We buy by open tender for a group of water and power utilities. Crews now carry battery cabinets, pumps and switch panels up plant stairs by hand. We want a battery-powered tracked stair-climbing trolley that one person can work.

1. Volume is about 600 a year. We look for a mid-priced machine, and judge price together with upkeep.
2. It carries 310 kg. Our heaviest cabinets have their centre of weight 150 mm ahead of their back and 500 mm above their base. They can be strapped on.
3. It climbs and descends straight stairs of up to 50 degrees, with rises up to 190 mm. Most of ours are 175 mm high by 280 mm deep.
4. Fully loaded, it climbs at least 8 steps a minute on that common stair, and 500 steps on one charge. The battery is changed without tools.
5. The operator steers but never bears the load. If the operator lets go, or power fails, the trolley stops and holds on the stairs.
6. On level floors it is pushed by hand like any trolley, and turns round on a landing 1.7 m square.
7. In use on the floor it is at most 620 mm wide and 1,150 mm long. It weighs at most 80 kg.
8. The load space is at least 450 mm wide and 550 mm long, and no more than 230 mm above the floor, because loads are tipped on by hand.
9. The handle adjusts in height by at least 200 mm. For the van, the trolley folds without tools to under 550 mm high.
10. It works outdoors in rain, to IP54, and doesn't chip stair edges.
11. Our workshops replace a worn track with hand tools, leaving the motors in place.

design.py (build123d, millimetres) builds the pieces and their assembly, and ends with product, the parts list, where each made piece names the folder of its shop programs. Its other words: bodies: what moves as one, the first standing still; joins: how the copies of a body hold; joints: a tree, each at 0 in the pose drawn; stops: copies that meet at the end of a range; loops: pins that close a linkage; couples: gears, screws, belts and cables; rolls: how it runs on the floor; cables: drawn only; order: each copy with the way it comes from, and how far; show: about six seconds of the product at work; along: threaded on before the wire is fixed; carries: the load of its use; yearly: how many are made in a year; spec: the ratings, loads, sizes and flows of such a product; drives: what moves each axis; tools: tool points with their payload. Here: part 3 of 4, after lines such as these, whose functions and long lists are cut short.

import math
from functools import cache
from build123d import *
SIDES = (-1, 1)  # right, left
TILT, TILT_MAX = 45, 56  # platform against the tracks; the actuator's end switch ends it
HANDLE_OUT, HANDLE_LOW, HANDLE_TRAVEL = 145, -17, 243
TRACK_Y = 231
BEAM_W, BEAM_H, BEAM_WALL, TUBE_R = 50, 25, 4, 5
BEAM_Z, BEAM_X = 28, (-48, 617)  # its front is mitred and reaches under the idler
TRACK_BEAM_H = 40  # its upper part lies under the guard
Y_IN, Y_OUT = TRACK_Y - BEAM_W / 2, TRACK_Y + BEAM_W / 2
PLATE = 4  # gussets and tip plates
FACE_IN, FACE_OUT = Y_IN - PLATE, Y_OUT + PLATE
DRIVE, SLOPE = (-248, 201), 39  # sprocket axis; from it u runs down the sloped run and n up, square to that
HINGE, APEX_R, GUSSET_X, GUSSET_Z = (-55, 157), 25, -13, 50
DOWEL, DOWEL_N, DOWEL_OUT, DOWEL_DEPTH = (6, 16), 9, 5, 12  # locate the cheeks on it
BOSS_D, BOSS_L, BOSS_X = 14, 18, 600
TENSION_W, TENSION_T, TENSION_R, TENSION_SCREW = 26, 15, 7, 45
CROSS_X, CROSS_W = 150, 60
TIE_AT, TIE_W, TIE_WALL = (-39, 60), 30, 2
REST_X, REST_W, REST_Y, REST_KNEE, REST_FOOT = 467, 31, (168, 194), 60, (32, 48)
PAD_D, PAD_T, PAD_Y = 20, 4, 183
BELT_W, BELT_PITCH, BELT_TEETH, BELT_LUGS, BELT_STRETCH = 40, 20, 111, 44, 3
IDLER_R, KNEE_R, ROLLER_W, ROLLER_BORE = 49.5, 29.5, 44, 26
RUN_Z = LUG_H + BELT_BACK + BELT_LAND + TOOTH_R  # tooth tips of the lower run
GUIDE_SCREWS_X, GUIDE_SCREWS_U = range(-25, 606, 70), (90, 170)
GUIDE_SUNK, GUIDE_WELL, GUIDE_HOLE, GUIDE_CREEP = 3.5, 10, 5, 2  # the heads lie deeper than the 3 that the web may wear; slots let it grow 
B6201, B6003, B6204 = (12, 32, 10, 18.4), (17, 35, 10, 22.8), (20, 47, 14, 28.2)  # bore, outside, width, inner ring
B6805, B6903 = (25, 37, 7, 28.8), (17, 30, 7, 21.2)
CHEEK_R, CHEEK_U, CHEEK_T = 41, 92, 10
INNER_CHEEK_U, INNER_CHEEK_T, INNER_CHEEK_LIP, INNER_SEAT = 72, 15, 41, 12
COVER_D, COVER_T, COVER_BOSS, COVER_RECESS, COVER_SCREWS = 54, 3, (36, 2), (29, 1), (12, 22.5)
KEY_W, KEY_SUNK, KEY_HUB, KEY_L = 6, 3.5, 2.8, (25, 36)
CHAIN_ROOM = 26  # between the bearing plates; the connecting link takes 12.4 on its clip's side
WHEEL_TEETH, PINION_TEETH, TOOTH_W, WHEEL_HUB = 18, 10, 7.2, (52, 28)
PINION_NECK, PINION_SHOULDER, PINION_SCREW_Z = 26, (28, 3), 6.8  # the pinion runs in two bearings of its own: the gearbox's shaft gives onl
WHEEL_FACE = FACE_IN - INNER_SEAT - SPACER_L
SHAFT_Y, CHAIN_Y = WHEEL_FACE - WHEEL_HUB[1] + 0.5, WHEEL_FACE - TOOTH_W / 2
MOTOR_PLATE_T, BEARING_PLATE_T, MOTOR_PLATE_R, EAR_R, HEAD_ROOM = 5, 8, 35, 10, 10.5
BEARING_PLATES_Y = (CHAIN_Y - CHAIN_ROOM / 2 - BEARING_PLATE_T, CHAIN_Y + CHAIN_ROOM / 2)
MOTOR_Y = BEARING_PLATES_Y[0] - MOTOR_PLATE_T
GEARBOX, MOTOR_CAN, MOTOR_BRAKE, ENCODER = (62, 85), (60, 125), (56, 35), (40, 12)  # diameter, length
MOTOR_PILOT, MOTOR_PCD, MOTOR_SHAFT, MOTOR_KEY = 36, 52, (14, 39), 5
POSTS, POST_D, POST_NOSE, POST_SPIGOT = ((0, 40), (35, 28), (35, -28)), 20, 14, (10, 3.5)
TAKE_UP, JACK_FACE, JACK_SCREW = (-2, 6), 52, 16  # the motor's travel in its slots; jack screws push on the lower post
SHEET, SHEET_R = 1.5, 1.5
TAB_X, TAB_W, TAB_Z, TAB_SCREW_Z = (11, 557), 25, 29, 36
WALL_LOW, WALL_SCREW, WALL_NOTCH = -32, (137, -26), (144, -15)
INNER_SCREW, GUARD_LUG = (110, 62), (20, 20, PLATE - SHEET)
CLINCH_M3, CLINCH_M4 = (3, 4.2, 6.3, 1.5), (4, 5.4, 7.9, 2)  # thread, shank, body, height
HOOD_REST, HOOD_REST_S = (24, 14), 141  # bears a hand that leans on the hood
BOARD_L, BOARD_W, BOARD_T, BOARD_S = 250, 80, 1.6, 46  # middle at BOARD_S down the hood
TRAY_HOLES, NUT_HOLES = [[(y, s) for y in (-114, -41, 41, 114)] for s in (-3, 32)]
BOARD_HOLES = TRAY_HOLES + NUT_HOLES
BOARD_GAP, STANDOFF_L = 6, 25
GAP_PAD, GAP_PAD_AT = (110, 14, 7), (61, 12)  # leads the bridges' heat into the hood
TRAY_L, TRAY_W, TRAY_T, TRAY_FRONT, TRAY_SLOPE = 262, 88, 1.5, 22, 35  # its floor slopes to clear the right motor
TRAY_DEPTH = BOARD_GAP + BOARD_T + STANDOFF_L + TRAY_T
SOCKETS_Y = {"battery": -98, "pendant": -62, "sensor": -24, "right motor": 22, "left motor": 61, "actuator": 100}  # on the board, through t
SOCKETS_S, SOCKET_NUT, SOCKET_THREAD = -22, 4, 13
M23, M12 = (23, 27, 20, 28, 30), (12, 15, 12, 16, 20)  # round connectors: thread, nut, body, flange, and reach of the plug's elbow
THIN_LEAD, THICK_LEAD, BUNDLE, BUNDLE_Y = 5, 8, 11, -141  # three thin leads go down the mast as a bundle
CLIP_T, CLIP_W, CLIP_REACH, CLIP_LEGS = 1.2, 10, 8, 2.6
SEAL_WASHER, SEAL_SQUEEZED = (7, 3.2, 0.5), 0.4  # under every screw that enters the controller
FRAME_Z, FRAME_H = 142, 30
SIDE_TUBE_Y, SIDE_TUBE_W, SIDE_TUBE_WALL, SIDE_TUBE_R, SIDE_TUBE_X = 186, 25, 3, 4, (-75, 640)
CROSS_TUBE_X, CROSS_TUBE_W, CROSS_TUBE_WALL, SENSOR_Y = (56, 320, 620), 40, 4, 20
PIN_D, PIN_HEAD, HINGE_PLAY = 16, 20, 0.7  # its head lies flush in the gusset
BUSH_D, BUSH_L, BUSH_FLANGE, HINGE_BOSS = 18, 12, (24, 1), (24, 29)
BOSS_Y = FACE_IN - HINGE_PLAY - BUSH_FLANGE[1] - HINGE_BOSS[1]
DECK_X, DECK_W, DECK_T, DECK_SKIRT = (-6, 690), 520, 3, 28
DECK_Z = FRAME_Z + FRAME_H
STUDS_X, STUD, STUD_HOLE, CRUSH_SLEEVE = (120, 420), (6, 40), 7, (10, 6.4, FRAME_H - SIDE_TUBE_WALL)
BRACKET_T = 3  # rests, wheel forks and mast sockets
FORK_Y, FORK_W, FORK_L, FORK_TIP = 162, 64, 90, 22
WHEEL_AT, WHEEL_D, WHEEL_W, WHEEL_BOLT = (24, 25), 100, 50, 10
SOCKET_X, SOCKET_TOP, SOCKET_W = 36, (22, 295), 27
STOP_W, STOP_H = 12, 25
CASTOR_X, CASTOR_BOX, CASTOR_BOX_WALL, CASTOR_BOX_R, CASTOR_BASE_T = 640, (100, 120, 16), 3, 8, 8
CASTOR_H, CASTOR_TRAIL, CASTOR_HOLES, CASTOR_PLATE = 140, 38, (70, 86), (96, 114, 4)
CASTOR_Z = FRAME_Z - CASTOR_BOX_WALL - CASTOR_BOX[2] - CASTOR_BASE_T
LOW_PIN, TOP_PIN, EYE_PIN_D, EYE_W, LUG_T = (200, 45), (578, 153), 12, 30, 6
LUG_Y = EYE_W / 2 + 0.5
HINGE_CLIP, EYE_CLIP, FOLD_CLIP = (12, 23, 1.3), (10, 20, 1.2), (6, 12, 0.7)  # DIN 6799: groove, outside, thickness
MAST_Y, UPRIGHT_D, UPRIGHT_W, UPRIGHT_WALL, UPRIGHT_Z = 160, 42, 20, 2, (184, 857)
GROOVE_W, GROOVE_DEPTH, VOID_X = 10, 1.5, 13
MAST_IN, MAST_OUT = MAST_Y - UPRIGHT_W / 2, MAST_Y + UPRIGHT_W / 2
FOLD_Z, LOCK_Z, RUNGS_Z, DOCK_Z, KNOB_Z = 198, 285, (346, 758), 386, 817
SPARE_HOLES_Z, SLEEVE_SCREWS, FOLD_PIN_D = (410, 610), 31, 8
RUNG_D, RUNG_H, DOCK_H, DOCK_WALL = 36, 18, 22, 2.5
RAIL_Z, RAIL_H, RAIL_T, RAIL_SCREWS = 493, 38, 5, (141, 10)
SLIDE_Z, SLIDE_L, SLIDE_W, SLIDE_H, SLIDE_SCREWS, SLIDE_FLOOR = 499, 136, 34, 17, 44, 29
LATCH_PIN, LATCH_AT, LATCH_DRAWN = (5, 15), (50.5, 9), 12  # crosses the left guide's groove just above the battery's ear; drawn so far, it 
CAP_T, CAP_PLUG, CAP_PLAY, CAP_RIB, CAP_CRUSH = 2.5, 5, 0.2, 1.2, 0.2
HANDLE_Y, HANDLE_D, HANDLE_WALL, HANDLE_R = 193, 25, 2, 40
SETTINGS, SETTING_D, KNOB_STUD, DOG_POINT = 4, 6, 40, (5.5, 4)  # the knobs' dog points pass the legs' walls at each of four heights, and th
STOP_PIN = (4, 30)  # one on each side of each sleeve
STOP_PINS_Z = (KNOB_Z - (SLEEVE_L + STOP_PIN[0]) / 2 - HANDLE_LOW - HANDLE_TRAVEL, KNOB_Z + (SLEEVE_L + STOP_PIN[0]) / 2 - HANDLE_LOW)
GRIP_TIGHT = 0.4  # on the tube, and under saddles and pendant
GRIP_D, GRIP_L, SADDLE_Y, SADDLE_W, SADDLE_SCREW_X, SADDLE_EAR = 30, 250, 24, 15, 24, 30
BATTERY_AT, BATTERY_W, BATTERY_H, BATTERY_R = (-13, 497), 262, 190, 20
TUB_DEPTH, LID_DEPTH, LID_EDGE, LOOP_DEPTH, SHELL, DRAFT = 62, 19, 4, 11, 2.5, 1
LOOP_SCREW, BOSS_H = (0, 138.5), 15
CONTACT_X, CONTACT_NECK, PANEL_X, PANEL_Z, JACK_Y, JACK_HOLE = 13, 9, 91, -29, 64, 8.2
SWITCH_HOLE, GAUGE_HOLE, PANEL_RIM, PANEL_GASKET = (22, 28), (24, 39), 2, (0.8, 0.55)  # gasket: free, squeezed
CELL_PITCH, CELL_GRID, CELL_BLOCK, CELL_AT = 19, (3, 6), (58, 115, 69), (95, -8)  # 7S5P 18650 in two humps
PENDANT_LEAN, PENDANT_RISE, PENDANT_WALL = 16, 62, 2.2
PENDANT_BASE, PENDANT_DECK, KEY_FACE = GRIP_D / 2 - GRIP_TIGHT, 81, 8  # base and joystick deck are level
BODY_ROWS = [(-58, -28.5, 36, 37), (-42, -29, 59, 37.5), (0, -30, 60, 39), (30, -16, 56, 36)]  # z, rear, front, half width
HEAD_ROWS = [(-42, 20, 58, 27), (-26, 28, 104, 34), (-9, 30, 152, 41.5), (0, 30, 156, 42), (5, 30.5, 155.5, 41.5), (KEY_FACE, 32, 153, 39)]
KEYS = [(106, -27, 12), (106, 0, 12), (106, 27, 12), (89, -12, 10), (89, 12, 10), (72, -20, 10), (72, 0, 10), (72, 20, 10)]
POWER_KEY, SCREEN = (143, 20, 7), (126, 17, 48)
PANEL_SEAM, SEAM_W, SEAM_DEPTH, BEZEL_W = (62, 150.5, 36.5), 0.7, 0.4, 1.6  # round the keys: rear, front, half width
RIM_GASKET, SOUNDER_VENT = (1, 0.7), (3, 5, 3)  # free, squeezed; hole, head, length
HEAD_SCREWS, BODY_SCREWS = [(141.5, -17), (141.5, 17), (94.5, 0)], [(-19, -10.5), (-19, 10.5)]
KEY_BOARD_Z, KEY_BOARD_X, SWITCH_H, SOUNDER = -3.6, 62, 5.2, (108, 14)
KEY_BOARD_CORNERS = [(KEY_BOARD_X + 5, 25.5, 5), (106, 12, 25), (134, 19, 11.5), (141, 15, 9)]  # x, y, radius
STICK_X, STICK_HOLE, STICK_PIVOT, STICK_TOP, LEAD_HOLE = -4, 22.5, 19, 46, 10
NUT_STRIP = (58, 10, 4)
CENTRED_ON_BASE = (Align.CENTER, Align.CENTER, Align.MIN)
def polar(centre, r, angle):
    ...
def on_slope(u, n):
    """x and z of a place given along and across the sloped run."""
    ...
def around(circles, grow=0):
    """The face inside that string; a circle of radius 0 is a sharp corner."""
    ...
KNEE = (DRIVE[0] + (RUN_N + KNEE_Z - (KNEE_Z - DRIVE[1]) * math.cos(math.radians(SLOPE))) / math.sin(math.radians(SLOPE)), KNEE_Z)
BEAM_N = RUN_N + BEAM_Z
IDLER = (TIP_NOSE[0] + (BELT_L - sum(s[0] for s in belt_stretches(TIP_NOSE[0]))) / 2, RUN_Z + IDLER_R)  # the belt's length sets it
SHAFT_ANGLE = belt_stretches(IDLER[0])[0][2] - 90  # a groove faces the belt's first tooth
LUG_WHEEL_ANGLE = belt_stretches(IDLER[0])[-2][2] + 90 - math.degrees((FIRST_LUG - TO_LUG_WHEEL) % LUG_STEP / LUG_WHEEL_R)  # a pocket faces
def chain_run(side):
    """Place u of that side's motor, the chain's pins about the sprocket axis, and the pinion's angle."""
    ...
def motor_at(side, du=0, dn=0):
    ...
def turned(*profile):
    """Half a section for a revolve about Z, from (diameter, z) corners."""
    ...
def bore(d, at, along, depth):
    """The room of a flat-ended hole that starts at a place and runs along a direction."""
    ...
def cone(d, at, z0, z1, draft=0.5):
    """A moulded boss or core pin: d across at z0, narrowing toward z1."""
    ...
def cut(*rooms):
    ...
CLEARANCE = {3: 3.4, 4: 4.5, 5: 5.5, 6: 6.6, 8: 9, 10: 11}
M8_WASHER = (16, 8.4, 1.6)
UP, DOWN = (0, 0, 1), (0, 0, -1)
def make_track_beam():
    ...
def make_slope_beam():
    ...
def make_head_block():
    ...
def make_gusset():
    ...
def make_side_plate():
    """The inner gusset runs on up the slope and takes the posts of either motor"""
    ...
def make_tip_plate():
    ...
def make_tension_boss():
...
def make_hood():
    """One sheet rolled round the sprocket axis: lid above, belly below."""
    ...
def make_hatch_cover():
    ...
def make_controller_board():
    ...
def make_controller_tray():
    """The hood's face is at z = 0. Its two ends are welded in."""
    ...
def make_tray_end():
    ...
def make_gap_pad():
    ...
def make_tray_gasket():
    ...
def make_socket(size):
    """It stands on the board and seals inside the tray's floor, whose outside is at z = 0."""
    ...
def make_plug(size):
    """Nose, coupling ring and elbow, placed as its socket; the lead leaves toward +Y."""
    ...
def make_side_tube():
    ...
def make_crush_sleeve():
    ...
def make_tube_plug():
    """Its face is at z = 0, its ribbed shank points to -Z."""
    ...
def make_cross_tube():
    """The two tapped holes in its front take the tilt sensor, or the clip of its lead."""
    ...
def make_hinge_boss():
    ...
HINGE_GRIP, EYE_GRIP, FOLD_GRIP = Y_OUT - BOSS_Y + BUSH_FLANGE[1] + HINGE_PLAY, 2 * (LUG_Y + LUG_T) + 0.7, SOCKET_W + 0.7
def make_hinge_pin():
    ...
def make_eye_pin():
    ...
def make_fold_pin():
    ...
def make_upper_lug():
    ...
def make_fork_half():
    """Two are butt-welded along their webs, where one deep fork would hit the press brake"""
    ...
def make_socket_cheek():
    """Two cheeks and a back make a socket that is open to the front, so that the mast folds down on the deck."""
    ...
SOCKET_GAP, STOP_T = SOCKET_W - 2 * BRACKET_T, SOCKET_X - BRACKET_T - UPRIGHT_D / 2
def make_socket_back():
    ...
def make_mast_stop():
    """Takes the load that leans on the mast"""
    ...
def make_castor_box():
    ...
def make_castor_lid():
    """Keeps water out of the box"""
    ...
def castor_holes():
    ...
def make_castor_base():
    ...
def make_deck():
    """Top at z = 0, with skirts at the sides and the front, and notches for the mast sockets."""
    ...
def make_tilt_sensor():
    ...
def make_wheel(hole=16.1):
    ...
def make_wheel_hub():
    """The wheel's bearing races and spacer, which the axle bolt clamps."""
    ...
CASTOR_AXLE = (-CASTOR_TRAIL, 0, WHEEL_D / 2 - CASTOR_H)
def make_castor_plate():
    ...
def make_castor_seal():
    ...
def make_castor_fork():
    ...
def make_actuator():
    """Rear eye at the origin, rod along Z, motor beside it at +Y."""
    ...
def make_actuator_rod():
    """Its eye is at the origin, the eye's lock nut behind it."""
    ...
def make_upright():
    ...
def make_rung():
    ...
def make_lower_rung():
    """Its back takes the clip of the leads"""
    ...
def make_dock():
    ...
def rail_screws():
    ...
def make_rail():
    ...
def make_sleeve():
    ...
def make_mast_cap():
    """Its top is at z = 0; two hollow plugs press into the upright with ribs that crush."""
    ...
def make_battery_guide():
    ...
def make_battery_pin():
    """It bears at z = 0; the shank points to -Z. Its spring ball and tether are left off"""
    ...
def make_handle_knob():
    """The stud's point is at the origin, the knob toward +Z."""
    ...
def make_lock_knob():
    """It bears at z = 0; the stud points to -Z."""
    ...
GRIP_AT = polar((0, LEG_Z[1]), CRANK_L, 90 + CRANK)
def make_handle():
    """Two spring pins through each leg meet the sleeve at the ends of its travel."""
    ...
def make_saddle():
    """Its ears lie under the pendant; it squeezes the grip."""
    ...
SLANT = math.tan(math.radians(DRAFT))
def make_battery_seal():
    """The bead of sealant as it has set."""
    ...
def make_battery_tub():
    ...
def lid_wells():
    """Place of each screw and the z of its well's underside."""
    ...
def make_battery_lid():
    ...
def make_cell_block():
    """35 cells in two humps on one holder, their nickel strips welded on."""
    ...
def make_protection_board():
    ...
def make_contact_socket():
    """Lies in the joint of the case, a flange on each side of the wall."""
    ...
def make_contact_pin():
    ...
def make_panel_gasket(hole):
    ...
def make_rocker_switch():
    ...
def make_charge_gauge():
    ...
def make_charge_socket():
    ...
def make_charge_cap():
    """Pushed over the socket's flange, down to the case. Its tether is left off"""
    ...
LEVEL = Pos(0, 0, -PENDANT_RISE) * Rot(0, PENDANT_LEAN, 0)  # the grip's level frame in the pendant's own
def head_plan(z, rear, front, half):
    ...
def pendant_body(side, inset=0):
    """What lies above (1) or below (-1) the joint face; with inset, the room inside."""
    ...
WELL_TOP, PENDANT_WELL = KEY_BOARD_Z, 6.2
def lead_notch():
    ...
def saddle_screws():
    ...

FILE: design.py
def pendant_bottom_moulding():
    wells, deep = HEAD_SCREWS + BODY_SCREWS, BODY_ROWS[0][0]
    with BuildPart() as part:
        add(pendant_body(-1))
        cut(pendant_body(-1, PENDANT_WALL))
        add([cone(PENDANT_WELL + 3.4, at, WELL_TOP, deep, -0.5) & pendant_body(-1, PENDANT_WALL / 2) for at in wells])
        cut(*[cone(PENDANT_WELL, at, WELL_TOP - PENDANT_WALL, deep, -0.5) for at in wells], *[bore(3.2, (*at, WELL_TOP), DOWN, PENDANT_WALL) for at in wells], lead_notch())
        cut(bore(SOUNDER_VENT[0], (*SOUNDER, WELL_TOP), DOWN, -HEAD_ROWS[0][0]))
        split(bisect_by=Plane.XY.offset(-RIM_GASKET[1]), keep=Keep.BOTTOM)
    return part.part


def make_pendant_gasket():
    """Follows the rim, and ends on both sides of the lead's rubber bush."""
    with BuildPart() as part:
        with BuildSketch():
            for inset, mode in ((0, Mode.ADD), (PENDANT_WALL, Mode.SUBTRACT)):
                add(pendant_body(1, inset).faces().filter_by(Plane.XY).group_by(Axis.Z)[0], mode=mode)
            with Locations((BODY_ROWS[2][1], 0)):
                Rectangle(LEAD_HOLE, LEAD_HOLE, mode=Mode.SUBTRACT)
        extrude(amount=RIM_GASKET[0], dir=UP)
    return part.part


def sounder_vent_z():
    """Where the sounder's hole leaves the shell's inside."""
    return min(p.Z for p, _ in pendant_body(-1, PENDANT_WALL).find_intersection_points(Axis((*SOUNDER, 0), DOWN)))


def make_sounder_vent():
    """Pushed into the hole from inside; the sound passes its membrane."""
    d, head, length = SOUNDER_VENT
    with BuildPart() as part:
        revolve(turned((0, 0.9), (d - 1, 0.9), (d - 1, -length), (d + 0.1, -length), (d + 0.1, 0), (head, 0), (head, 1), (0, 1)), Axis.Z)
    return part.part


def make_pendant_bottom():
    with BuildPart() as part:
        add(pendant_bottom_moulding())
        cut(*[LEVEL * bore(CLEARANCE[4], (*at, PENDANT_BASE), UP, PENDANT_WALL + 0.5) for at in saddle_screws()])
    return part.part


def key_shapes(grow=0):
    with BuildSketch() as keys:
        for x, y, d in KEYS:
            with Locations((x, y)):
                Circle(d / 2 + grow)
        with Locations((POWER_KEY[0], 0)):
            SlotOverall(POWER_KEY[1] + 2 * grow, POWER_KEY[2] + 2 * grow, rotation=90)
    return keys.sketch


def key_panel(inset=0):
    rear, front, half = PANEL_SEAM
    with BuildSketch() as panel:
        add(head_plan(0, HEAD_ROWS[-1][1], front - inset, half - inset))
        split(bisect_by=Plane.YZ.offset(rear + inset))
    return panel.sketch


def pendant_top_moulding():
    under, board = KEY_FACE - PENDANT_WALL, KEY_BOARD_Z + BOARD_T
    with BuildPart() as part:
        add(pendant_body(1))
        cut(pendant_body(1, PENDANT_WALL))
        add([cone(5.8, at, board, under, -0.5) for at in HEAD_SCREWS])
        add([cone(5.8, at, WELL_TOP, 0, -0.5) + (cone(5.87, at, 0, BODY_ROWS[-1][0], -0.5) & pendant_body(1, PENDANT_WALL / 2)) for at in BODY_SCREWS])
        cut(*[cone(2.4, at, board, under + 0.4) for at in HEAD_SCREWS], *[cone(2.4, at, WELL_TOP, 13) for at in BODY_SCREWS], lead_notch())
        with BuildSketch(Plane.XY.offset(under)):
            add(key_shapes(0.25))
            with Locations((SCREEN[0], 0)):
                RectangleRounded(*SCREEN[1:], 2)
        extrude(amount=PENDANT_WALL, mode=Mode.SUBTRACT)
        with BuildSketch(Plane.XY.offset(KEY_FACE)):  # the seam of the key panel, and the keys' bezels
            add(key_panel())
            add(key_panel(SEAM_W), mode=Mode.SUBTRACT)
            add(key_shapes(BEZEL_W))
        extrude(amount=-SEAM_DEPTH, mode=Mode.SUBTRACT)
    return part.part


def make_pendant_top():
    with BuildPart() as part:
        add(pendant_top_moulding())
        cut(LEVEL * bore(STICK_HOLE, (STICK_X, 0, PENDANT_DECK), DOWN, PENDANT_WALL + 0.5))
    return part.part


def key_board_outline(inset=0):
    return around([(x, s * y, r - inset) for s in SIDES for x, y, r in KEY_BOARD_CORNERS[::-s]])


def make_key_board():
    with BuildPart() as part:
        extrude(key_board_outline(), amount=BOARD_T)
        with Locations(*HEAD_SCREWS):
            Hole(1.6)
    return part.part


def make_keypad():
    """A silicone mat: its rim stands on the board, its keys over the switches."""
    board, web = KEY_BOARD_Z + BOARD_T, KEY_FACE - PENDANT_WALL - 1
    with BuildPart() as part:
        extrude(Plane.XY.offset(board) * key_board_outline(0.5), amount=web + 1 - board)
        extrude(Plane.XY.offset(board) * key_board_outline(2), amount=web - board, mode=Mode.SUBTRACT)
        extrude(Plane.XY.offset(web) * key_shapes(), amount=KEY_FACE + 1 - web)
        fillet(part.edges().group_by(Axis.Z)[-1], 0.8)
        add([bore(4, (x, y, web), DOWN, web - board - SWITCH_H) for x, y, _ in [*KEYS, (POWER_KEY[0], 0, 0)]])
        with BuildSketch(Plane.XY.offset(web)):
            with Locations((SCREEN[0], 0)):
                RectangleRounded(SCREEN[1] + 4, SCREEN[2] + 4, 1)
            with Locations(*HEAD_SCREWS):
                Circle(3.1)
        extrude(amount=1, mode=Mode.SUBTRACT)
    return part.part


def make_screen():
    """Its frame is taped under the key face, its lens fills the window."""
    with BuildPart() as part:
        with BuildSketch():
            RectangleRounded(SCREEN[1] + 3.4, SCREEN[2] + 3.4, 1)
        extrude(amount=-4)
        with BuildSketch():
            RectangleRounded(SCREEN[1] - 0.3, SCREEN[2] - 0.3, 2)
        extrude(amount=PENDANT_WALL - 0.2)
    return part.part


def make_nut_strip():
    with BuildPart() as part:
        Box(*NUT_STRIP, align=CENTRED_ON_BASE)
        with Locations((-SADDLE_SCREW_X, 0), (SADDLE_SCREW_X, 0)):
            Hole(2)
    return part.part


def make_joystick():
    """Threaded body and bellows; the panel is at z = 0."""
    bellows = [(36, 0), (36, 2), (27, 4), (40, 7), (40, 8), (25, 10.5), (35, 13.5), (35, 14.5), (20, 17), (14, STICK_PIVOT + 2), (11.5, STICK_PIVOT + 2)]
    with BuildPart() as part:
        revolve(turned((0, -30), (21, -30), (21, -10), (22, -10), (22, 0), *bellows, (0, STICK_PIVOT - 3)), Axis.Z)
        with Locations((0, 0, STICK_PIVOT)):
            Sphere(6.1, mode=Mode.SUBTRACT)
    return part.part


def make_stick():
    """It swings about the origin."""
    top = STICK_TOP - STICK_PIVOT
    with BuildPart() as part:
        Sphere(6)
        revolve(turned((0, 0), (7, 0), (7, 10), (11, 12), (12, top - 1.5), (9, top), (0, top)), Axis.Z)
    return part.part


def make_lead_bush():
    """Grips the lead; the two shells close on its neck. Z points out of the pendant."""
    with BuildPart() as part:
        revolve(turned((5, -8), (13, -8), (13, -5.5), (LEAD_HOLE, -5.5), (LEAD_HOLE, 0.2), (17, 0.2), (17, 4), (11, 5), (8, 13), (5, 13)), Axis.Z)
        for z in (6.5, 8.7, 10.9):  # grooves
            revolve(turned((6.6, z), (12, z), (12, z + 0.9), (6.6, z + 0.9)), Axis.Z, mode=Mode.SUBTRACT)
    return part.part


# Standard parts

KEY_SIZE = {3: 2, 4: 2.5, 5: 3, 6: 4, 8: 5}
ACROSS_FLATS = {3: 5.5, 6: 10, 8: 13, 10: 16}


def shank(d, length):
    return [(0, -length), (0.82 * d, -length), (d, 0.09 * d - length)]


def socket_screw(profile, top, key, depth):
    with BuildPart() as part:
        revolve(turned(*profile), Axis.Z)
        with BuildSketch(Plane.XY.offset(top)):
            RegularPolygon(key / 2, 6, major_radius=False)
        extrude(amount=-depth, mode=Mode.SUBTRACT)
    return part.part


@cache
def button_screw(d, length):
    head, high = {3: 5.7, 4: 7.6, 5: 9.5, 6: 10.5, 8: 14}[d], 0.55 * d
    with BuildPart() as part:
        with BuildSketch(Plane.XZ):
            with BuildLine():
                Polyline((0.4 * d, high), (0, high), *[(w / 2, z) for w, z in shank(d, length)], (d / 2, 0), (head / 2, 0), (head / 2, 0.15 * high))
                ThreePointArc((head / 2, 0.15 * high), (0.38 * head, 0.68 * high), (0.4 * d, high))
            make_face()
        revolve(axis=Axis.Z)
        with BuildSketch(Plane.XY.offset(high)):
            RegularPolygon(KEY_SIZE[d] / 2, 6, major_radius=False)
        extrude(amount=-0.35 * d, mode=Mode.SUBTRACT)
    return part.part


@cache
def countersunk_screw(d, length):
    return socket_screw([*shank(d, length), (d, -0.62 * d), (2.24 * d, 0), (0, 0)], 0, KEY_SIZE[d], 0.4 * d)


@cache
def cap_screw(d, length):
    head = 1.5 * d + 1
    return socket_screw([*shank(d, length), (d, 0), (head, 0), (head, 0.9 * d), (head - 0.2 * d, d), (0, d)], d, 0.75 * d, 0.5 * d)


@cache
def set_screw(d, length):
    return socket_screw([*shank(d, length), (d, 0), (0, 0)], 0, d / 2, 0.5 * d)


@cache
def tapping_screw(d, length):
    head = 1.9 * d
    with BuildPart() as part:
        revolve(turned((0, -length), (0.2 * d, -length), (d, 0.8 * d - length), (d, 0), (head, 0), (head, 0.45 * d), (0.65 * head, 0.83 * d), (0, 0.83 * d)), Axis.Z)
        with Locations((0, 0, 0.83 * d), Location((0, 0, 0.83 * d), 90)):
            Box(d, 0.22 * d, 0.8 * d, mode=Mode.SUBTRACT)
    return part.part


def hexagon(flats, high):
    with BuildPart() as part:
        with BuildSketch():
            RegularPolygon(flats / 2, 6, major_radius=False)
        extrude(amount=high)
        revolve(turned((0, 0), (flats, 0), (1.2 * flats, 0.06 * flats), (1.2 * flats, high - 0.06 * flats), (flats, high), (0, high)), Axis.Z, mode=Mode.INTERSECT)
    return part.part


@cache
def hex_bolt(d, length):
    with BuildPart() as part:
        add(hexagon(ACROSS_FLATS[d], {6: 4, 8: 5.3, 10: 6.4}[d]))
        revolve(turned(*shank(d, length), (d, 0), (0, 0)), Axis.Z)
    return part.part


@cache
def nut(d, high, locking=0, flats=None):
    flats = flats or ACROSS_FLATS[d]
    with BuildPart() as part:
        add(hexagon(flats, high))
        if locking:
            revolve(turned((0, high), (0.94 * flats, high), (0.8 * flats, locking), (0, locking)), Axis.Z)
        Hole(d / 2)
    return part.part


@cache
def bearing_ring(size, outer):
    bore_d, outside, wide, race = size
    a, b = (race + 0.2, outside) if outer else (bore_d, race)
    with BuildPart() as part:
        add(ring(b, a, wide))
        chamfer([e for e in part.edges().filter_by(GeomType.CIRCLE) if abs(2 * e.radius - (outside if outer else bore_d)) < 0.01], 0.3)
        if outer:  # the seals lie a little in
            for z, way in ((0, UP), (wide, DOWN)):
                cut(bore(outside - 0.3 * (outside - bore_d), (0, 0, z), way, 0.3))
    return part.part


def make_standoff(length, stud=0):
    with BuildPart() as part:
        with BuildSketch():
            RegularPolygon(ACROSS_FLATS[3] / 2, 6, major_radius=False)
        extrude(amount=length)
        cut(bore(3, (0, 0, 0), UP, length - 1 if stud else length))
        if stud:
            add(bore(3, (0, 0, length), UP, stud))
    return part.part


def make_key(length):
    with BuildPart() as part:
        with BuildSketch(Plane.YZ):
            SlotOverall(length, KEY_W, rotation=90)
        extrude(amount=KEY_W)
    return part.part


def make_flanged_bush():
    d, t = BUSH_FLANGE
    with BuildPart() as part:
        revolve(turned((PIN_D, t), (d, t), (d, 0), (BUSH_D, 0), (BUSH_D, t - BUSH_L), (PIN_D, t - BUSH_L)), Axis.Z)
    return part.part


def make_clip(groove, outside, t):
    with BuildPart() as part:
        add(ring(outside, groove, t))
        Box(outside, 0.84 * groove, 3 * t, align=(Align.MIN, Align.CENTER, Align.CENTER), mode=Mode.SUBTRACT)
    return part.part


def make_stud():
    d, length = STUD
    with BuildPart() as part:
        Cylinder(d / 2, length, align=CENTRED_ON_BASE)
        chamfer(part.edges().group_by(Axis.Z)[-1], 0.6)
    return part.part


def make_spring_pin():
    d, length = STOP_PIN
    with BuildPart() as part:
        Cylinder(d / 2, length)
        chamfer(part.edges().filter_by(GeomType.CIRCLE), 0.4)
        Hole(d / 2 - 0.8)
        Box(d, 0.5, length, align=(Align.MIN, Align.CENTER, Align.CENTER), mode=Mode.SUBTRACT)
    return part.part


def make_dowel():
    with BuildPart() as part:
        Cylinder(DOWEL[0] / 2, DOWEL[1], align=CENTRED_ON_BASE)
        chamfer(part.edges().filter_by(GeomType.CIRCLE), 0.6)
    return part.part


def make_pad():
    with BuildPart() as part:
        revolve(turned((0, 0), (PAD_D, 0), (PAD_D - 3.2, -PAD_T), (0, -PAD_T)), Axis.Z)
    return part.part


def make_clinch_nut(d, neck, body, high):
    with BuildPart() as part:
        revolve(turned((d, -0.9), (neck, -0.9), (neck, 0), (body, 0), (body, high), (d, high)), Axis.Z)
    return part.part


def make_cable_clip(d):
    """The foot of the screw's hole is at the origin; the lead runs along Y, at -X."""
    r, reach = d / 2 + CLIP_T, d / 2 + CLIP_REACH
    with BuildPart() as part:
        with BuildSketch():
            Circle(CLIP_W / 2)
            Rectangle(reach, CLIP_W, align=(Align.MAX, Align.CENTER))
            Circle(2.2, mode=Mode.SUBTRACT)
        extrude(amount=CLIP_LEGS)
        with Locations(Plane((-reach, 0, r), z_dir=(0, 1, 0))):
            Cylinder(r, CLIP_W)
            Cylinder(d / 2, CLIP_W, mode=Mode.SUBTRACT)
    return part.part


# Places

def heading(angle):
    """A direction in the side view, so many degrees up from forward."""
    x, z = polar((0, 0), 1, angle)
    return (x, 0, z)


def outward(side, y, at=(0, 0), angle=0):
    """Z points away from the centre plane."""
    return Plane((at[0], side * y, at[1]), x_dir=heading(angle), z_dir=(0, side, 0)).location


def inward(side, y, at=(0, 0), angle=0):
    return outward(-side, -y, at, angle)


def lying(side, y, t=0, at=(0, 0), angle=0):
    """A plate that is drawn in the side view, from y to y + t on that side."""
    return outward(-1, -max(side * y, side * (y + t)), at, angle)


def seated(at, along):
    """A screw whose head bears there and whose shank runs along that direction."""
    return Plane(at, z_dir=-Vector(along)).location


def level(side):
    return Pos(0, side * TRACK_Y, BEAM_Z)


def sloped(side, n=0):
    return Pos(DRIVE[0], side * TRACK_Y, DRIVE[1]) * Rot(0, SLOPE, 0) * Pos(0, 0, n)


def on_shaft(side, y=SHAFT_Y):
    return outward(side, y, DRIVE, SHAFT_ANGLE)


def on_motor(side, y=MOTOR_Y):
    return outward(side, y, motor_at(side), -SLOPE)


def on_pinion(side, y):
    return outward(side, y, motor_at(side), chain_run(side)[2])


def on_guide(side):
    return PLATFORM * Plane((0, side * MAST_IN, SLIDE_Z), x_dir=(side, 0, 0), z_dir=(0, -side, 0)).location


def on_panel(x, z=PANEL_GASKET[1]):
    """The tub's top leans by its draft."""
    return BATTERY * Pos(x, BATTERY_H / 2 + PANEL_Z * SLANT, PANEL_Z) * Rot(-90 - DRAFT, 0, 0) * Pos(0, 0, z)


def in_tray_floor(lead):
    return CONTROLLER * Pos(SOCKETS_Y[lead], SOCKETS_S, TRAY_DEPTH)


def clip_at(frame, at, out, screw):
    """A cable clip on a face: out is the face's normal, screw the way from the lead to the screw."""
    return frame * Plane(at, x_dir=screw, z_dir=out).location


def point(frame, *at):
    return tuple((frame * Pos(*at)).position)


def way(frame, *along):
    return tuple((frame * Pos(*along)).position - frame.position)


CHASSIS = Location()
PLATFORM = Pos(HINGE[0], 0, HINGE[1]) * Rot(0, -TILT, 0) * Pos(-HINGE[0], 0, -HINGE[1])
HANDLE = PLATFORM * Pos(0, 0, HANDLE_OUT)
GRIP = HANDLE * Pos(GRIP_AT[0], 0, GRIP_AT[1])
PENDANT = GRIP * LEVEL.inverse()
STICK = GRIP * Pos(STICK_X, 0, PENDANT_DECK)
BATTERY = PLATFORM * Plane((BATTERY_AT[0], 0, BATTERY_AT[1]), x_dir=(0, 1, 0), z_dir=(1, 0, 0)).location
CELLS = BATTERY * Pos(0, CELL_AT[1], (LID_DEPTH - TUB_DEPTH) / 2)
JACK = BATTERY * Pos(BATTERY_W / 2 + PANEL_Z * SLANT, JACK_Y, PANEL_Z) * Rot(0, 90 + DRAFT, 0)
CASTOR = PLATFORM * Pos(CASTOR_X, 0, CASTOR_Z)
SENSOR = PLATFORM * Plane((CROSS_TUBE_X[1] + CROSS_TUBE_W / 2, 0, FRAME_Z + FRAME_H / 2), x_dir=(0, 1, 0), z_dir=(1, 0, 0)).location
HOOD = Pos(DRIVE[0], 0, DRIVE[1])

CONTROLLER = HOOD * under_hood().location
BELLY = HOOD * under_hatch()
DRIVE_LEADS, SIGNAL_LEADS = ("right motor", "left motor", "actuator"), ("pendant", "sensor")
ROD_EYE = point(PLATFORM, TOP_PIN[0], 0, TOP_PIN[1])[::2]
RAM_ANGLE = math.degrees(math.atan2(ROD_EYE[1] - LOW_PIN[1], ROD_EYE[0] - LOW_PIN[0]))
RAM_LENGTH = math.dist(ROD_EYE, LOW_PIN)
RAM = Pos(LOW_PIN[0], 0, LOW_PIN[1]) * Rot(0, 90 - RAM_ANGLE, 0)
ROLLERS = (IDLER, KNEE)
TENSION_Y = FACE_OUT + BOSS_D / 2
MAST_CLIP = clip_at(PLATFORM, (-RUNG_D / 2, clip_screw(BUNDLE_Y, BUNDLE), RUNGS_Z[0]), (-1, 0, 0), (0, 1, 0))
SENSOR_CLIP = clip_at(PLATFORM, (CROSS_TUBE_X[0] + CROSS_TUBE_W / 2, -SENSOR_Y, FRAME_Z + FRAME_H / 2), (1, 0, 0), UP)
ACTUATOR_CLIP = clip_at(CHASSIS, (CROSS_X + MEMBER_CLIP_HOLE[0], -MEMBER_CLIP_HOLE[2], BEAM_Z + BEAM_H), UP, (1, 0, 0))
SOCKET_IN, SOCKET_OUT = MAST_Y - SOCKET_W / 2, MAST_Y + SOCKET_W / 2

if __name__ == "__main__":
    assembly = Compound(children=[
        *[level(s) * Pos(0, 0, TRACK_BEAM_H / 2) * make_track_beam() for s in SIDES],  # Track beam
        *[sloped(s, BEAM_N + BEAM_H / 2) * make_slope_beam() for s in SIDES],  # Slope beam
        *[sloped(s) * Pos(CHEEK_SCREWS[0][0], 0) * make_head_block() for s in SIDES],  # Head block
        *[lying(s, Y_OUT, PLATE) * make_gusset() for s in SIDES],  # Gusset
        *[lying(s, FACE_IN, PLATE) * make_side_plate() for s in SIDES],  # Side plate
        *[lying(s, y, PLATE) * make_tip_plate() for s in SIDES for y in (FACE_IN, Y_OUT)],  # Tip plate
        *[Pos(BOSS_X, s * y, IDLER[1]) * Rot(0, 90, 0) * make_tension_boss() for s in SIDES for y in (2 * TRACK_Y - TENSION_Y, TENSION_Y)],  # Tension boss
        *[inward(s, FACE_IN, motor_at(s, *post)) * make_motor_post() for s in SIDES for post in POSTS],  # Motor post
        *[CONTROLLER * Plane((s * (FACE_IN - PLATE / 2) - PLATE / 2, HOOD_REST_S - BOARD_S, 0), x_dir=(0, 1, 0), z_dir=(1, 0, 0)).location * make_hood_rest() for s in SIDES],  # Hood rest
        *[lying(s, FACE_IN, GUARD_LUG[2], on_slope(*INNER_SCREW), -SLOPE) * make_guard_lug() for s in SIDES],  # Guard lug
        lying(1, 0, 0, (CROSS_X, BEAM_Z + BEAM_H / 2)) * make_cross_member(),  # Cross member-1
        lying(1, 0, 0, TIE_AT) * make_rear_tie(),  # Rear tie-1
        *[lying(s, LUG_Y, LUG_T, LOW_PIN) * make_lower_lug() for s in SIDES],  # Lower lug
        *[Plane((REST_X + k * (REST_W - BRACKET_T) / 2 - s * BRACKET_T / 2, 0, 0), x_dir=(0, s, 0), z_dir=(s, 0, 0)).location * make_rest_leg() for s in SIDES for k in SIDES],  # Rest leg
        *[Pos(REST_X, s * sum(REST_Y) / 2, REST_TOP) * make_rest_top() for s in SIDES],  # Rest top
        *[Pos(REST_X, s * PAD_Y, FRAME_Z - PAD_T) * Rot(180, 0, 0) * make_pad() for s in SIDES],  # Rest pad
        *[level(s) * make_long_guide() for s in SIDES],  # Long guide
        *[sloped(s, BEAM_N) * make_short_guide() for s in SIDES],  # Short guide
        *[level(s) * seated((x, 0, RUN_Z - BEAM_Z + GUIDE_SUNK), UP) * countersunk_screw(4, 8) for s in SIDES for x in GUIDE_SCREWS_X],  # Long guide screw
        *[sloped(s, BEAM_N) * seated((u, 0, RUN_Z - BEAM_Z + GUIDE_SUNK), UP) * countersunk_screw(4, 8) for s in SIDES for u in GUIDE_SCREWS_U],  # Short guide screw
        *[outward(s, TRACK_Y, HINGE, LUG_WHEEL_ANGLE) * make_lug_wheel() for s in SIDES],  # Lug wheel
        *[outward(s, TRACK_Y + y, HINGE) * bearing_ring(B6903, False) for s in SIDES for y in (-ROLLER_W / 2, ROLLER_W / 2 - B6903[2])],  # Lug wheel bearing inner
        *[outward(s, TRACK_Y + y, HINGE) * bearing_ring(B6903, True) for s in SIDES for y in (-ROLLER_W / 2, ROLLER_W / 2 - B6903[2])],  # Lug wheel bearing outer
        *[outward(s, y, HINGE) * make_lug_wheel_collar() for s in SIDES for y in (TRACK_Y - ROLLER_W / 2 - COLLAR_L, TRACK_Y + ROLLER_W / 2)],  # Lug wheel collar
        *[outward(s, TRACK_Y, IDLER) * make_idler() for s in SIDES],  # Idler
        *[outward(s, TRACK_Y, KNEE) * make_knee_roller() for s in SIDES],  # Knee roller
        *[outward(s, TRACK_Y + y, at) * bearing_ring(B6201, False) for s in SIDES for at in ROLLERS for y in (-ROLLER_W / 2, ROLLER_SLEEVE_L / 2)],  # Roller bearing inner
        *[outward(s, TRACK_Y + y, at) * bearing_ring(B6201, True) for s in SIDES for at in ROLLERS for y in (-ROLLER_W / 2, ROLLER_SLEEVE_L / 2)],  # Roller bearing outer
        *[outward(s, TRACK_Y - ROLLER_SLEEVE_L / 2, at) * make_roller_sleeve() for s in SIDES for at in ROLLERS],  # Roller sleeve
        *[outward(s, y, at) * make_roller_collar() for s in SIDES for at in ROLLERS for y in (TRACK_Y - ROLLER_W / 2 - COLLAR_L, TRACK_Y + ROLLER_W / 2)],  # Roller collar
        *[outward(s, TRACK_Y, IDLER) * make_idler_axle() for s in SIDES],  # Idler axle
        *[outward(s, Y_IN, KNEE) * make_knee_axle() for s in SIDES],  # Knee axle
        *[inward(s, FACE_IN, KNEE) * ring(18, 6.4, 1.6) for s in SIDES],  # Axle washer
        *[inward(s, FACE_IN - 1.6, KNEE) * button_screw(6, 12) for s in SIDES],  # Axle screw
        *[place * make_tension_block() for s in SIDES for place in (inward(s, FACE_IN, IDLER), outward(s, FACE_OUT, IDLER))],  # Tension block
        *[place * Pos(0, 0, TENSION_T) * countersunk_screw(8, 20) for s in SIDES for place in (inward(s, FACE_IN, IDLER), outward(s, FACE_OUT, IDLER))],  # Block screw
        *[seated((IDLER[0] - TENSION_W / 2 - TENSION_SCREW, s * y, IDLER[1]), (1, 0, 0)) * set_screw(8, TENSION_SCREW) for s in SIDES for y in (2 * TRACK_Y - TENSION_Y, TENSION_Y)],  # Tension screw
        *[lying(s, TRACK_Y) * make_belt() for s in SIDES],  # Belt
        *[on_shaft(s, TRACK_Y - BELT_W / 2) * make_sprocket() for s in SIDES],  # Sprocket
        *[on_shaft(s) * make_drive_shaft() for s in SIDES],  # Drive shaft
        *[on_shaft(s) * Pos(d / 2 - KEY_SUNK, 0, z) * make_key(length) for s in SIDES for d, z, length in KEYS_ON_SHAFT[:1]],  # Wheel key
        *[on_shaft(s) * Pos(d / 2 - KEY_SUNK, 0, z) * make_key(length) for s in SIDES for d, z, length in KEYS_ON_SHAFT[1:]],  # Sprocket key
        *[on_shaft(s, WHEEL_FACE) * make_shaft_spacer() for s in SIDES],  # Shaft spacer
        *[on_shaft(s, INNER_BEARING_Y) * make_sprocket_spacer() for s in SIDES],  # Sprocket spacer
        *[inward(s, WHEEL_FACE, DRIVE, SHAFT_ANGLE) * make_chain_wheel() for s in SIDES],  # Chain wheel
        *[inward(s, WHEEL_FACE - WHEEL_HUB[1], DRIVE) * make_end_washer() for s in SIDES],  # End washer
        *[inward(s, WHEEL_FACE - WHEEL_HUB[1] - PLATE, DRIVE) * hex_bolt(6, 16) for s in SIDES],  # End bolt
        *[outward(s, FACE_OUT, DRIVE, -SLOPE) * make_outer_cheek() for s in SIDES],  # Outer cheek
        *[inward(s, FACE_IN, DRIVE, -SLOPE) * make_inner_cheek() for s in SIDES],  # Inner cheek
        *[outward(s, FACE_OUT + CHEEK_T, on_slope(*at)) * countersunk_screw(8, 25) for s in SIDES for at in CHEEK_SCREWS],  # Outer cheek screw
        *[inward(s, FACE_IN - INNER_CHEEK_T, on_slope(*at)) * countersunk_screw(8, 30) for s in SIDES for at in CHEEK_SCREWS],  # Inner cheek screw
        *[outward(s, y, on_slope(*at)) * make_dowel() for s in SIDES for y in (FACE_IN - DOWEL_OUT, FACE_OUT + DOWEL_OUT - DOWEL[1]) for at in CHEEK_DOWELS],  # Cheek dowel
        *[outward(s, FACE_OUT, DRIVE) * bearing_ring(B6003, False) for s in SIDES],  # Outer bearing inner
        *[outward(s, FACE_OUT, DRIVE) * bearing_ring(B6003, True) for s in SIDES],  # Outer bearing outer
        *[inward(s, INNER_BEARING_Y, DRIVE) * bearing_ring(B6204, False) for s in SIDES],  # Inner bearing inner
        *[inward(s, INNER_BEARING_Y, DRIVE) * bearing_ring(B6204, True) for s in SIDES],  # Inner bearing outer
        *[outward(s, FACE_OUT + CHEEK_T, DRIVE, -SLOPE) * make_hub_cover() for s in SIDES],  # Hub cover
        *[outward(s, FACE_OUT + CHEEK_T + COVER_T, DRIVE, -SLOPE) * Pos(*at) * countersunk_screw(3, 10) for s in SIDES for at in cover_screws()],  # Cover screw
        *[lying(s, MOTOR_Y, MOTOR_PLATE_T, motor_at(s), -SLOPE) * make_motor_plate() for s in SIDES],  # Motor plate
        *[lying(s, y, BEARING_PLATE_T, motor_at(s), -SLOPE) * make_bearing_plate() for s in SIDES for y in BEARING_PLATES_Y],  # Bearing plate
        *[lying(s, y, BEARING_PLATE_T, motor_at(s), -SLOPE) * seated((POSTS[2][0] + POST_NOSE / 2 + JACK_SCREW, *JACK_HOLE_AT[1:]), (-1, 0, 0)) * set_screw(5, JACK_SCREW) for s in SIDES for y in BEARING_PLATES_Y],  # Jack screw
        *[outward(s, CHAIN_Y - CHAIN_ROOM / 2, motor_at(s, *post)) * make_plate_spacer() for s in SIDES for post in POSTS],  # Plate spacer
        *[on_motor(s) * make_gearbox() for s in SIDES],  # Gearbox
        *[on_motor(s, MOTOR_Y - GEARBOX[1]) * make_motor() for s in SIDES],  # Motor
        *[on_motor(s, MOTOR_Y - GEARBOX[1] - MOTOR_CAN[1]) * make_brake() for s in SIDES],  # Brake
        *[on_motor(s, MOTOR_Y - GEARBOX[1] - MOTOR_CAN[1] - MOTOR_BRAKE[1]) * make_encoder() for s in SIDES],  # Encoder
        *[on_pinion(s, MOTOR_Y) * make_motor_shaft() for s in SIDES],  # Motor shaft
        *[on_motor(s, MOTOR_Y + MOTOR_PLATE_T) * Pos(*at) * button_screw(5, 14) for s in SIDES for at in motor_screws()],  # Motor screw
        *[inward(s, MOTOR_Y, motor_at(s, *post)) * ring(*M8_WASHER) for s in SIDES for post in POSTS],  # Post washer
        *[inward(s, MOTOR_Y - M8_WASHER[2], motor_at(s, *post)) * cap_screw(8, 20) for s in SIDES for post in POSTS],  # Post bolt
        *[on_pinion(s, CHAIN_Y) * make_pinion() for s in SIDES],  # Pinion
        *[on_pinion(s, CHAIN_Y) * seated((-MOTOR_SHAFT[0] / 2 - 6, 0, PINION_SCREW_Z), (1, 0, 0)) * set_screw(5, 6) for s in SIDES],  # Pinion screw
        *[on_pinion(s, CHAIN_Y + y) * bearing_ring(B6805, False) for s in SIDES for y in (-PINION_HALF, CHAIN_ROOM / 2)],  # Pinion bearing inner
        *[on_pinion(s, CHAIN_Y + y) * bearing_ring(B6805, True) for s in SIDES for y in (-PINION_HALF, CHAIN_ROOM / 2)],  # Pinion bearing outer
        lying(-1, CHAIN_Y, 0, DRIVE) * make_chain(-1),  # Short chain-1
        lying(1, CHAIN_Y, 0, DRIVE) * make_chain(1),  # Long chain-1
        Pos(0, -TRACK_Y) * make_right_guard(),  # Right guard-1
        Pos(0, TRACK_Y) * make_left_guard(),  # Left guard-1
        *[lying(s, Y_IN - SHEET, SHEET) * make_guard_wall() for s in SIDES],  # Guard wall
        *[place * button_screw(4, 6) for s in SIDES for x in TAB_X for place in (inward(s, Y_IN - SHEET, (x, TAB_SCREW_Z)), outward(s, Y_OUT + SHEET, (x, TAB_SCREW_Z)))],  # Guard screw
        *[lying(s, TRACK_Y) * make_guard_cap() for s in SIDES],  # Guard cap
        *[lying(s, Y_OUT, SHEET) * make_outer_wall() for s in SIDES],  # Outer wall
        *[lying(s, Y_IN - SHEET, SHEET) * make_inner_wall() for s in SIDES],  # Inner wall
        *[outward(s, Y_OUT + SHEET, on_slope(*WALL_SCREW)) * button_screw(4, 6) for s in SIDES],  # Outer wall screw
        *[outward(s, Y_IN, on_slope(*INNER_SCREW)) * make_clinch_nut(*CLINCH_M4) for s in SIDES],  # Wall nut
        *[inward(s, FACE_IN, on_slope(*INNER_SCREW)) * button_screw(4, 6) for s in SIDES],  # Inner wall screw
        HOOD * make_hood(),  # Hood-1
        *[HOOD * seated(*hole) * button_screw(4, 8) for hole in hood_screws()],  # Hood screw
        BELLY * Pos(0, 0, -SHEET) * make_hatch_cover(),  # Hatch cover-1
        *[BELLY * Pos(*at, SHEET) * make_clinch_nut(*CLINCH_M3) for at in hatch_screws()],  # Hatch nut
        *[BELLY * seated((*at, -SHEET), UP) * button_screw(3, 6) for at in hatch_screws()],  # Hatch screw
        CONTROLLER * Pos(0, 0, BOARD_GAP) * make_controller_board(),  # Controller board-1
        CONTROLLER * Pos(*GAP_PAD_AT, BOARD_GAP / 2) * make_gap_pad(),  # Gap pad-1
        CONTROLLER * make_controller_tray(),  # Controller tray-1
        *[CONTROLLER * Plane.YZ.offset(s * (TRAY_L - TRAY_T) / 2 - TRAY_T / 2).location * make_tray_end() for s in SIDES],  # Tray end
        CONTROLLER * make_tray_gasket(),  # Tray gasket-1
        *[CONTROLLER * Pos(*at) * make_standoff(BOARD_GAP, 6) for at in BOARD_HOLES],  # Short standoff
        *[CONTROLLER * Pos(*at, BOARD_GAP + BOARD_T) * make_standoff(STANDOFF_L) for at in TRAY_HOLES],  # Long standoff
        *[CONTROLLER * Pos(*at, BOARD_GAP + BOARD_T) * nut(3, 2.4, 4) for at in NUT_HOLES],  # Board nut
        *[CONTROLLER * seated((*at, -SHEET - SEAL_SQUEEZED), UP) * button_screw(3, 6) for at in BOARD_HOLES],  # Controller screw
        *[CONTROLLER * Pos(*at, z) * ring(*SEAL_WASHER) for z, holes in ((TRAY_DEPTH, TRAY_HOLES), (-SHEET - SEAL_WASHER[2], BOARD_HOLES)) for at in holes],  # Sealing washer
        *[CONTROLLER * Pos(*at, TRAY_DEPTH + SEAL_SQUEEZED) * button_screw(3, 6) for at in TRAY_HOLES],  # Tray screw
        in_tray_floor("battery") * make_socket(M23),  # Inlet socket-1
        in_tray_floor("battery") * make_plug(M23),  # Inlet plug-1
        *[in_tray_floor(lead) * make_socket(M23) for lead in DRIVE_LEADS],  # Drive socket
        *[in_tray_floor(lead) * make_plug(M23) for lead in DRIVE_LEADS],  # Drive plug
        *[in_tray_floor(lead) * make_socket(M12) for lead in SIGNAL_LEADS],  # Signal socket
        *[in_tray_floor(lead) * make_plug(M12) for lead in SIGNAL_LEADS],  # Signal plug
        *[in_tray_floor(lead) * nut(M23[0], SOCKET_NUT, 0, M23[1]) for lead in ("battery", *DRIVE_LEADS)],  # Large socket nut
        *[in_tray_floor(lead) * nut(M12[0], SOCKET_NUT, 0, M12[1]) for lead in SIGNAL_LEADS],  # Small socket nut
        MAST_CLIP * make_cable_clip(BUNDLE),  # Bundle clip-1
        SENSOR_CLIP * make_cable_clip(THIN_LEAD),  # Small cable clip-1
        ACTUATOR_CLIP * make_cable_clip(THICK_LEAD),  # Large cable clip-1
        MAST_CLIP * Pos(0, 0, CLIP_LEGS) * tapping_screw(3.5, 9.5),  # Mast clip screw-1
        *[place * Pos(0, 0, CLIP_LEGS) * button_screw(4, 8) for place in (ACTUATOR_CLIP, SENSOR_CLIP)],  # Frame clip screw
        RAM * make_actuator(),  # Actuator-1
        RAM * Pos(0, 0, RAM_LENGTH) * make_actuator_rod(),  # Actuator rod-1
        *[inward(-1, LUG_Y + LUG_T, at) * make_eye_pin() for at in (LOW_PIN, ROD_EYE)],  # Eye pin
        *[inward(-1, LUG_Y + LUG_T - EYE_GRIP, at, 180 - 45 * k) * make_clip(*EYE_CLIP) for k, at in enumerate((LOW_PIN, ROD_EYE))],  # Eye clip
        *[inward(s, Y_OUT, HINGE) * make_hinge_pin() for s in SIDES],  # Hinge pin
        *[inward(s, Y_OUT - HINGE_GRIP, HINGE, TILT - 90) * make_clip(*HINGE_CLIP) for s in SIDES],  # Hinge clip
        *[PLATFORM * Pos(0, s * SIDE_TUBE_Y, FRAME_Z + FRAME_H / 2) * make_side_tube() for s in SIDES],  # Side tube
        *[PLATFORM * Plane((SIDE_TUBE_X[1], s * SIDE_TUBE_Y, FRAME_Z + FRAME_H / 2), x_dir=(0, 1, 0), z_dir=(1, 0, 0)).location * make_tube_plug() for s in SIDES],  # Tube plug
        *[PLATFORM * Pos(x, 0, FRAME_Z + FRAME_H / 2) * make_cross_tube() for x in CROSS_TUBE_X],  # Cross tube
        *[outward(s, BOSS_Y, HINGE) * make_hinge_boss() for s in SIDES],  # Hinge boss
        *[place * make_flanged_bush() for s in SIDES for place in (inward(s, BOSS_Y, HINGE), outward(s, BOSS_Y + HINGE_BOSS[1], HINGE))],  # Hinge bush
        *[PLATFORM * lying(s, LUG_Y, LUG_T, TOP_PIN) * make_upper_lug() for s in SIDES],  # Upper lug
        *[PLATFORM * Pos(WHEEL_AT[0], s * FORK_Y, FRAME_Z) * Rot(0, 0, 90 - 90 * s * k) * make_fork_half() for s in SIDES for k in SIDES],  # Fork half
        *[PLATFORM * lying(s, y, BRACKET_T) * make_socket_cheek() for s in SIDES for y in (SOCKET_IN, SOCKET_OUT - BRACKET_T)],  # Socket cheek
        *[PLATFORM * Pos(BRACKET_T - SOCKET_X, s * MAST_Y, FRAME_Z) * Rot(0, -90, 0) * make_socket_back() for s in SIDES],  # Socket back
        *[PLATFORM * Pos(-(UPRIGHT_D + STOP_T) / 2, s * MAST_Y, SOCKET_TOP[1] - STOP_H) * make_mast_stop() for s in SIDES],  # Mast stop
        *[PLATFORM * outward(s, SOCKET_OUT, (0, LOCK_Z)) * nut(8, 6.8) for s in SIDES],  # Lock nut
        CASTOR * Pos(0, 0, CASTOR_BASE_T) * make_castor_box(),  # Castor box-1
        CASTOR * Pos(0, 0, CASTOR_BASE_T + CASTOR_BOX[2]) * make_castor_lid(),  # Castor lid-1
        CASTOR * make_castor_base(),  # Castor base-1
        CASTOR * make_castor_plate(),  # Castor plate-1
        CASTOR * make_castor_seal(),  # Castor seal-1
        CASTOR * make_castor_fork(),  # Castor fork-1
        CASTOR * Pos(*CASTOR_AXLE) * Rot(90, 0, 0) * make_wheel(),  # Castor wheel-1
        *[CASTOR * seated((*at, -CASTOR_PLATE[2]), UP) * button_screw(8, 12) for at in castor_holes()],  # Castor screw
        *[PLATFORM * outward(s, FORK_Y, WHEEL_AT) * make_wheel() for s in SIDES],  # Floor wheel
        *[PLATFORM * outward(s, FORK_Y, WHEEL_AT) * make_wheel_hub() for s in SIDES],  # Floor wheel hub
        *[PLATFORM * outward(s, FORK_Y + FORK_W / 2, WHEEL_AT) * hex_bolt(10, 80) for s in SIDES],  # Wheel bolt
        *[PLATFORM * inward(s, FORK_Y - FORK_W / 2, WHEEL_AT) * nut(10, 8.4, 11.4) for s in SIDES],  # Wheel nut
        PLATFORM * Pos(0, 0, DECK_Z + DECK_T) * make_deck(),  # Deck-1
        *[PLATFORM * seated((x, s * SIDE_TUBE_Y, DECK_Z + DECK_T), UP) * make_stud() for s in SIDES for x in STUDS_X],  # Deck stud
        *[PLATFORM * Pos(x, s * SIDE_TUBE_Y, FRAME_Z) * make_crush_sleeve() for s in SIDES for x in STUDS_X],  # Crush sleeve
        *[PLATFORM * seated((x, s * SIDE_TUBE_Y, FRAME_Z), UP) * nut(6, 5.2, 7) for s in SIDES for x in STUDS_X],  # Deck nut
        SENSOR * make_tilt_sensor(),  # Tilt sensor-1
        *[SENSOR * Pos(s * SENSOR_Y, 0, 3) * button_screw(4, 8) for s in SIDES],  # Sensor screw
        *[PLATFORM * inward(s, SOCKET_OUT, (0, FOLD_Z)) * make_fold_pin() for s in SIDES],  # Fold pin
        *[PLATFORM * inward(s, SOCKET_OUT - FOLD_GRIP, (0, FOLD_Z), 180) * make_clip(*FOLD_CLIP) for s in SIDES],  # Fold clip
        *[PLATFORM * inward(s, SOCKET_IN, (0, LOCK_Z)) * make_lock_knob() for s in SIDES],  # Lock knob
        *[PLATFORM * Pos(0, s * MAST_Y) * make_upright() for s in SIDES],  # Upright
        *[PLATFORM * Pos(0, s * MAST_Y, UPRIGHT_Z[1] + CAP_T) * make_mast_cap() for s in SIDES],  # Mast cap
        PLATFORM * lying(1, 0, 0, (0, RUNGS_Z[0])) * make_lower_rung(),  # Lower rung-1
        PLATFORM * lying(1, 0, 0, (0, RUNGS_Z[1])) * make_rung(),  # Rung-1
        *[PLATFORM * outward(s, MAST_OUT, (0, z)) * ring(*M8_WASHER) for s in SIDES for z in RUNGS_Z],  # Rung washer
        *[PLATFORM * outward(s, MAST_OUT + M8_WASHER[2], (0, z)) * button_screw(8, 35) for s in SIDES for z in RUNGS_Z],  # Rung screw
        PLATFORM * lying(1, 0, 0, (0, DOCK_Z)) * make_dock(),  # Dock-1
        *[PLATFORM * outward(s, MAST_OUT - GROOVE_DEPTH, (0, DOCK_Z)) * button_screw(5, 30) for s in SIDES],  # Dock screw
        *[PLATFORM * Pos(BATTERY_AT[0], s * CONTACT_X, DOCK_Z + DOCK_H / 2) * make_contact_pin() for s in SIDES],  # Contact pin
        *[on_guide(s) * make_battery_guide() for s in SIDES],  # Battery guide
        on_guide(1) * seated((-SLIDE_W / 2, *LATCH_AT), (1, 0, 0)) * make_battery_pin(),  # Battery pin-1
        *[PLATFORM * outward(s, MAST_OUT - GROOVE_DEPTH, (0, SLIDE_Z + k * SLIDE_SCREWS)) * tapping_screw(3.5, 32) for s in SIDES for k in SIDES],  # Guide screw
        BATTERY * Pos(0, RAIL_Z - BATTERY_AT[1], SLIDE_W / 2 - BATTERY_AT[0]) * make_rail(),  # Rail-1
        *[PLATFORM * seated((SLIDE_W / 2 + RAIL_T, y, RAIL_Z + z), (-1, 0, 0)) * tapping_screw(2.9, 16) for y, z in rail_screws()],  # Rail screw
        *[PLATFORM * Pos(0, s * HANDLE_Y, KNOB_Z) * Rot(0, 0, 90 - 90 * s) * make_sleeve() for s in SIDES],  # Sleeve
        *[PLATFORM * inward(s, MAST_IN, (0, KNOB_Z + k * SLEEVE_SCREWS)) * ring(*M8_WASHER) for s in SIDES for k in SIDES],  # Sleeve washer
        *[PLATFORM * inward(s, MAST_IN - M8_WASHER[2], (0, KNOB_Z + k * SLEEVE_SCREWS)) * button_screw(8, 30) for s in SIDES for k in SIDES],  # Sleeve screw
        *[PLATFORM * inward(s, HANDLE_Y - HANDLE_D / 2 + DOG_POINT[1], (0, KNOB_Z)) * make_handle_knob() for s in SIDES],  # Handle knob
        HANDLE * make_handle(),  # Handle-1
        *[HANDLE * Pos(0, s * HANDLE_Y, z) * Rot(0, 90, 0) * make_spring_pin() for s in SIDES for z in STOP_PINS_Z],  # Stop pin
        GRIP * lying(1, GRIP_L / 2) * ring(GRIP_D, HANDLE_D - GRIP_TIGHT, GRIP_L),  # Grip-1
        *[GRIP * Pos(0, s * SADDLE_Y) * make_saddle() for s in SIDES],  # Saddle
        *[GRIP * seated((*at, PENDANT_BASE - SHEET), UP) * cap_screw(4, 8) for at in saddle_screws()],  # Saddle screw
        *[GRIP * Pos(0, s * SADDLE_Y, PENDANT_BASE + PENDANT_WALL) * make_nut_strip() for s in SIDES],  # Nut strip
        PENDANT * make_pendant_bottom(),  # Pendant bottom-1
        PENDANT * make_pendant_top(),  # Pendant top-1
        PENDANT * Pos(0, 0, -RIM_GASKET[1]) * make_pendant_gasket(),  # Pendant gasket-1
        PENDANT * Pos(*SOUNDER, sounder_vent_z() + 1) * make_sounder_vent(),  # Sounder vent-1
        *[PENDANT * seated((*at, WELL_TOP - PENDANT_WALL), UP) * tapping_screw(2.9, 9.5) for at in HEAD_SCREWS + BODY_SCREWS],  # Pendant screw
        PENDANT * Pos(0, 0, KEY_BOARD_Z) * make_key_board(),  # Key board-1

        PENDANT * make_keypad(),  # Keypad-1
        PENDANT * Pos(SCREEN[0], 0, KEY_FACE - PENDANT_WALL) * make_screen(),  # Screen-1
        PENDANT * Pos(BODY_ROWS[2][1], 0) * Rot(0, -90, 0) * make_lead_bush(),  # Lead bush-1
        STICK * make_joystick(),  # Joystick-1
        STICK * Pos(0, 0, STICK_PIVOT) * make_stick(),  # Stick-1
        STICK * seated((0, 0, -PENDANT_WALL), UP) * nut(22, 4, 0, 26),  # Joystick nut-1
        BATTERY * make_battery_tub(),  # Battery tub-1
        BATTERY * make_battery_lid(),  # Battery lid-1
        BATTERY * make_battery_seal(),  # Battery seal-1
        *[BATTERY * Pos(*at, z + SHELL) * tapping_screw(2.9, 16) for at, z in lid_wells()[:-1]],  # Battery screw
        BATTERY * Pos(*LOOP_SCREW, SHELL) * tapping_screw(2.9, 9.5),  # Loop screw-1
        CELLS * make_cell_block(),  # Cell block-1
        CELLS * Pos(0, 0, CELL_BLOCK[2] / 2 - 8) * Rot(0, 180, 0) * make_protection_board(),  # Protection board-1
        *[BATTERY * Pos(s * CONTACT_X, -BATTERY_H / 2) * Rot(-90, 0, 0) * make_contact_socket() for s in SIDES],  # Contact socket
        on_panel(-PANEL_X) * make_rocker_switch(),  # Battery switch-1
        on_panel(PANEL_X) * make_charge_gauge(),  # Charge gauge-1
        on_panel(-PANEL_X, 0) * make_panel_gasket(SWITCH_HOLE),  # Switch gasket-1
        on_panel(PANEL_X, 0) * make_panel_gasket(GAUGE_HOLE),  # Gauge gasket-1
        JACK * make_charge_socket(),  # Charge socket-1
        JACK * seated((0, 0, -SHELL), UP) * nut(8, 4),  # Charge socket nut-1
        JACK * make_charge_cap(),  # Charge cap-1
    ])


# The product

NAME = {-1: "right", 1: "left"}
ACROSS = (0, 1, 0)
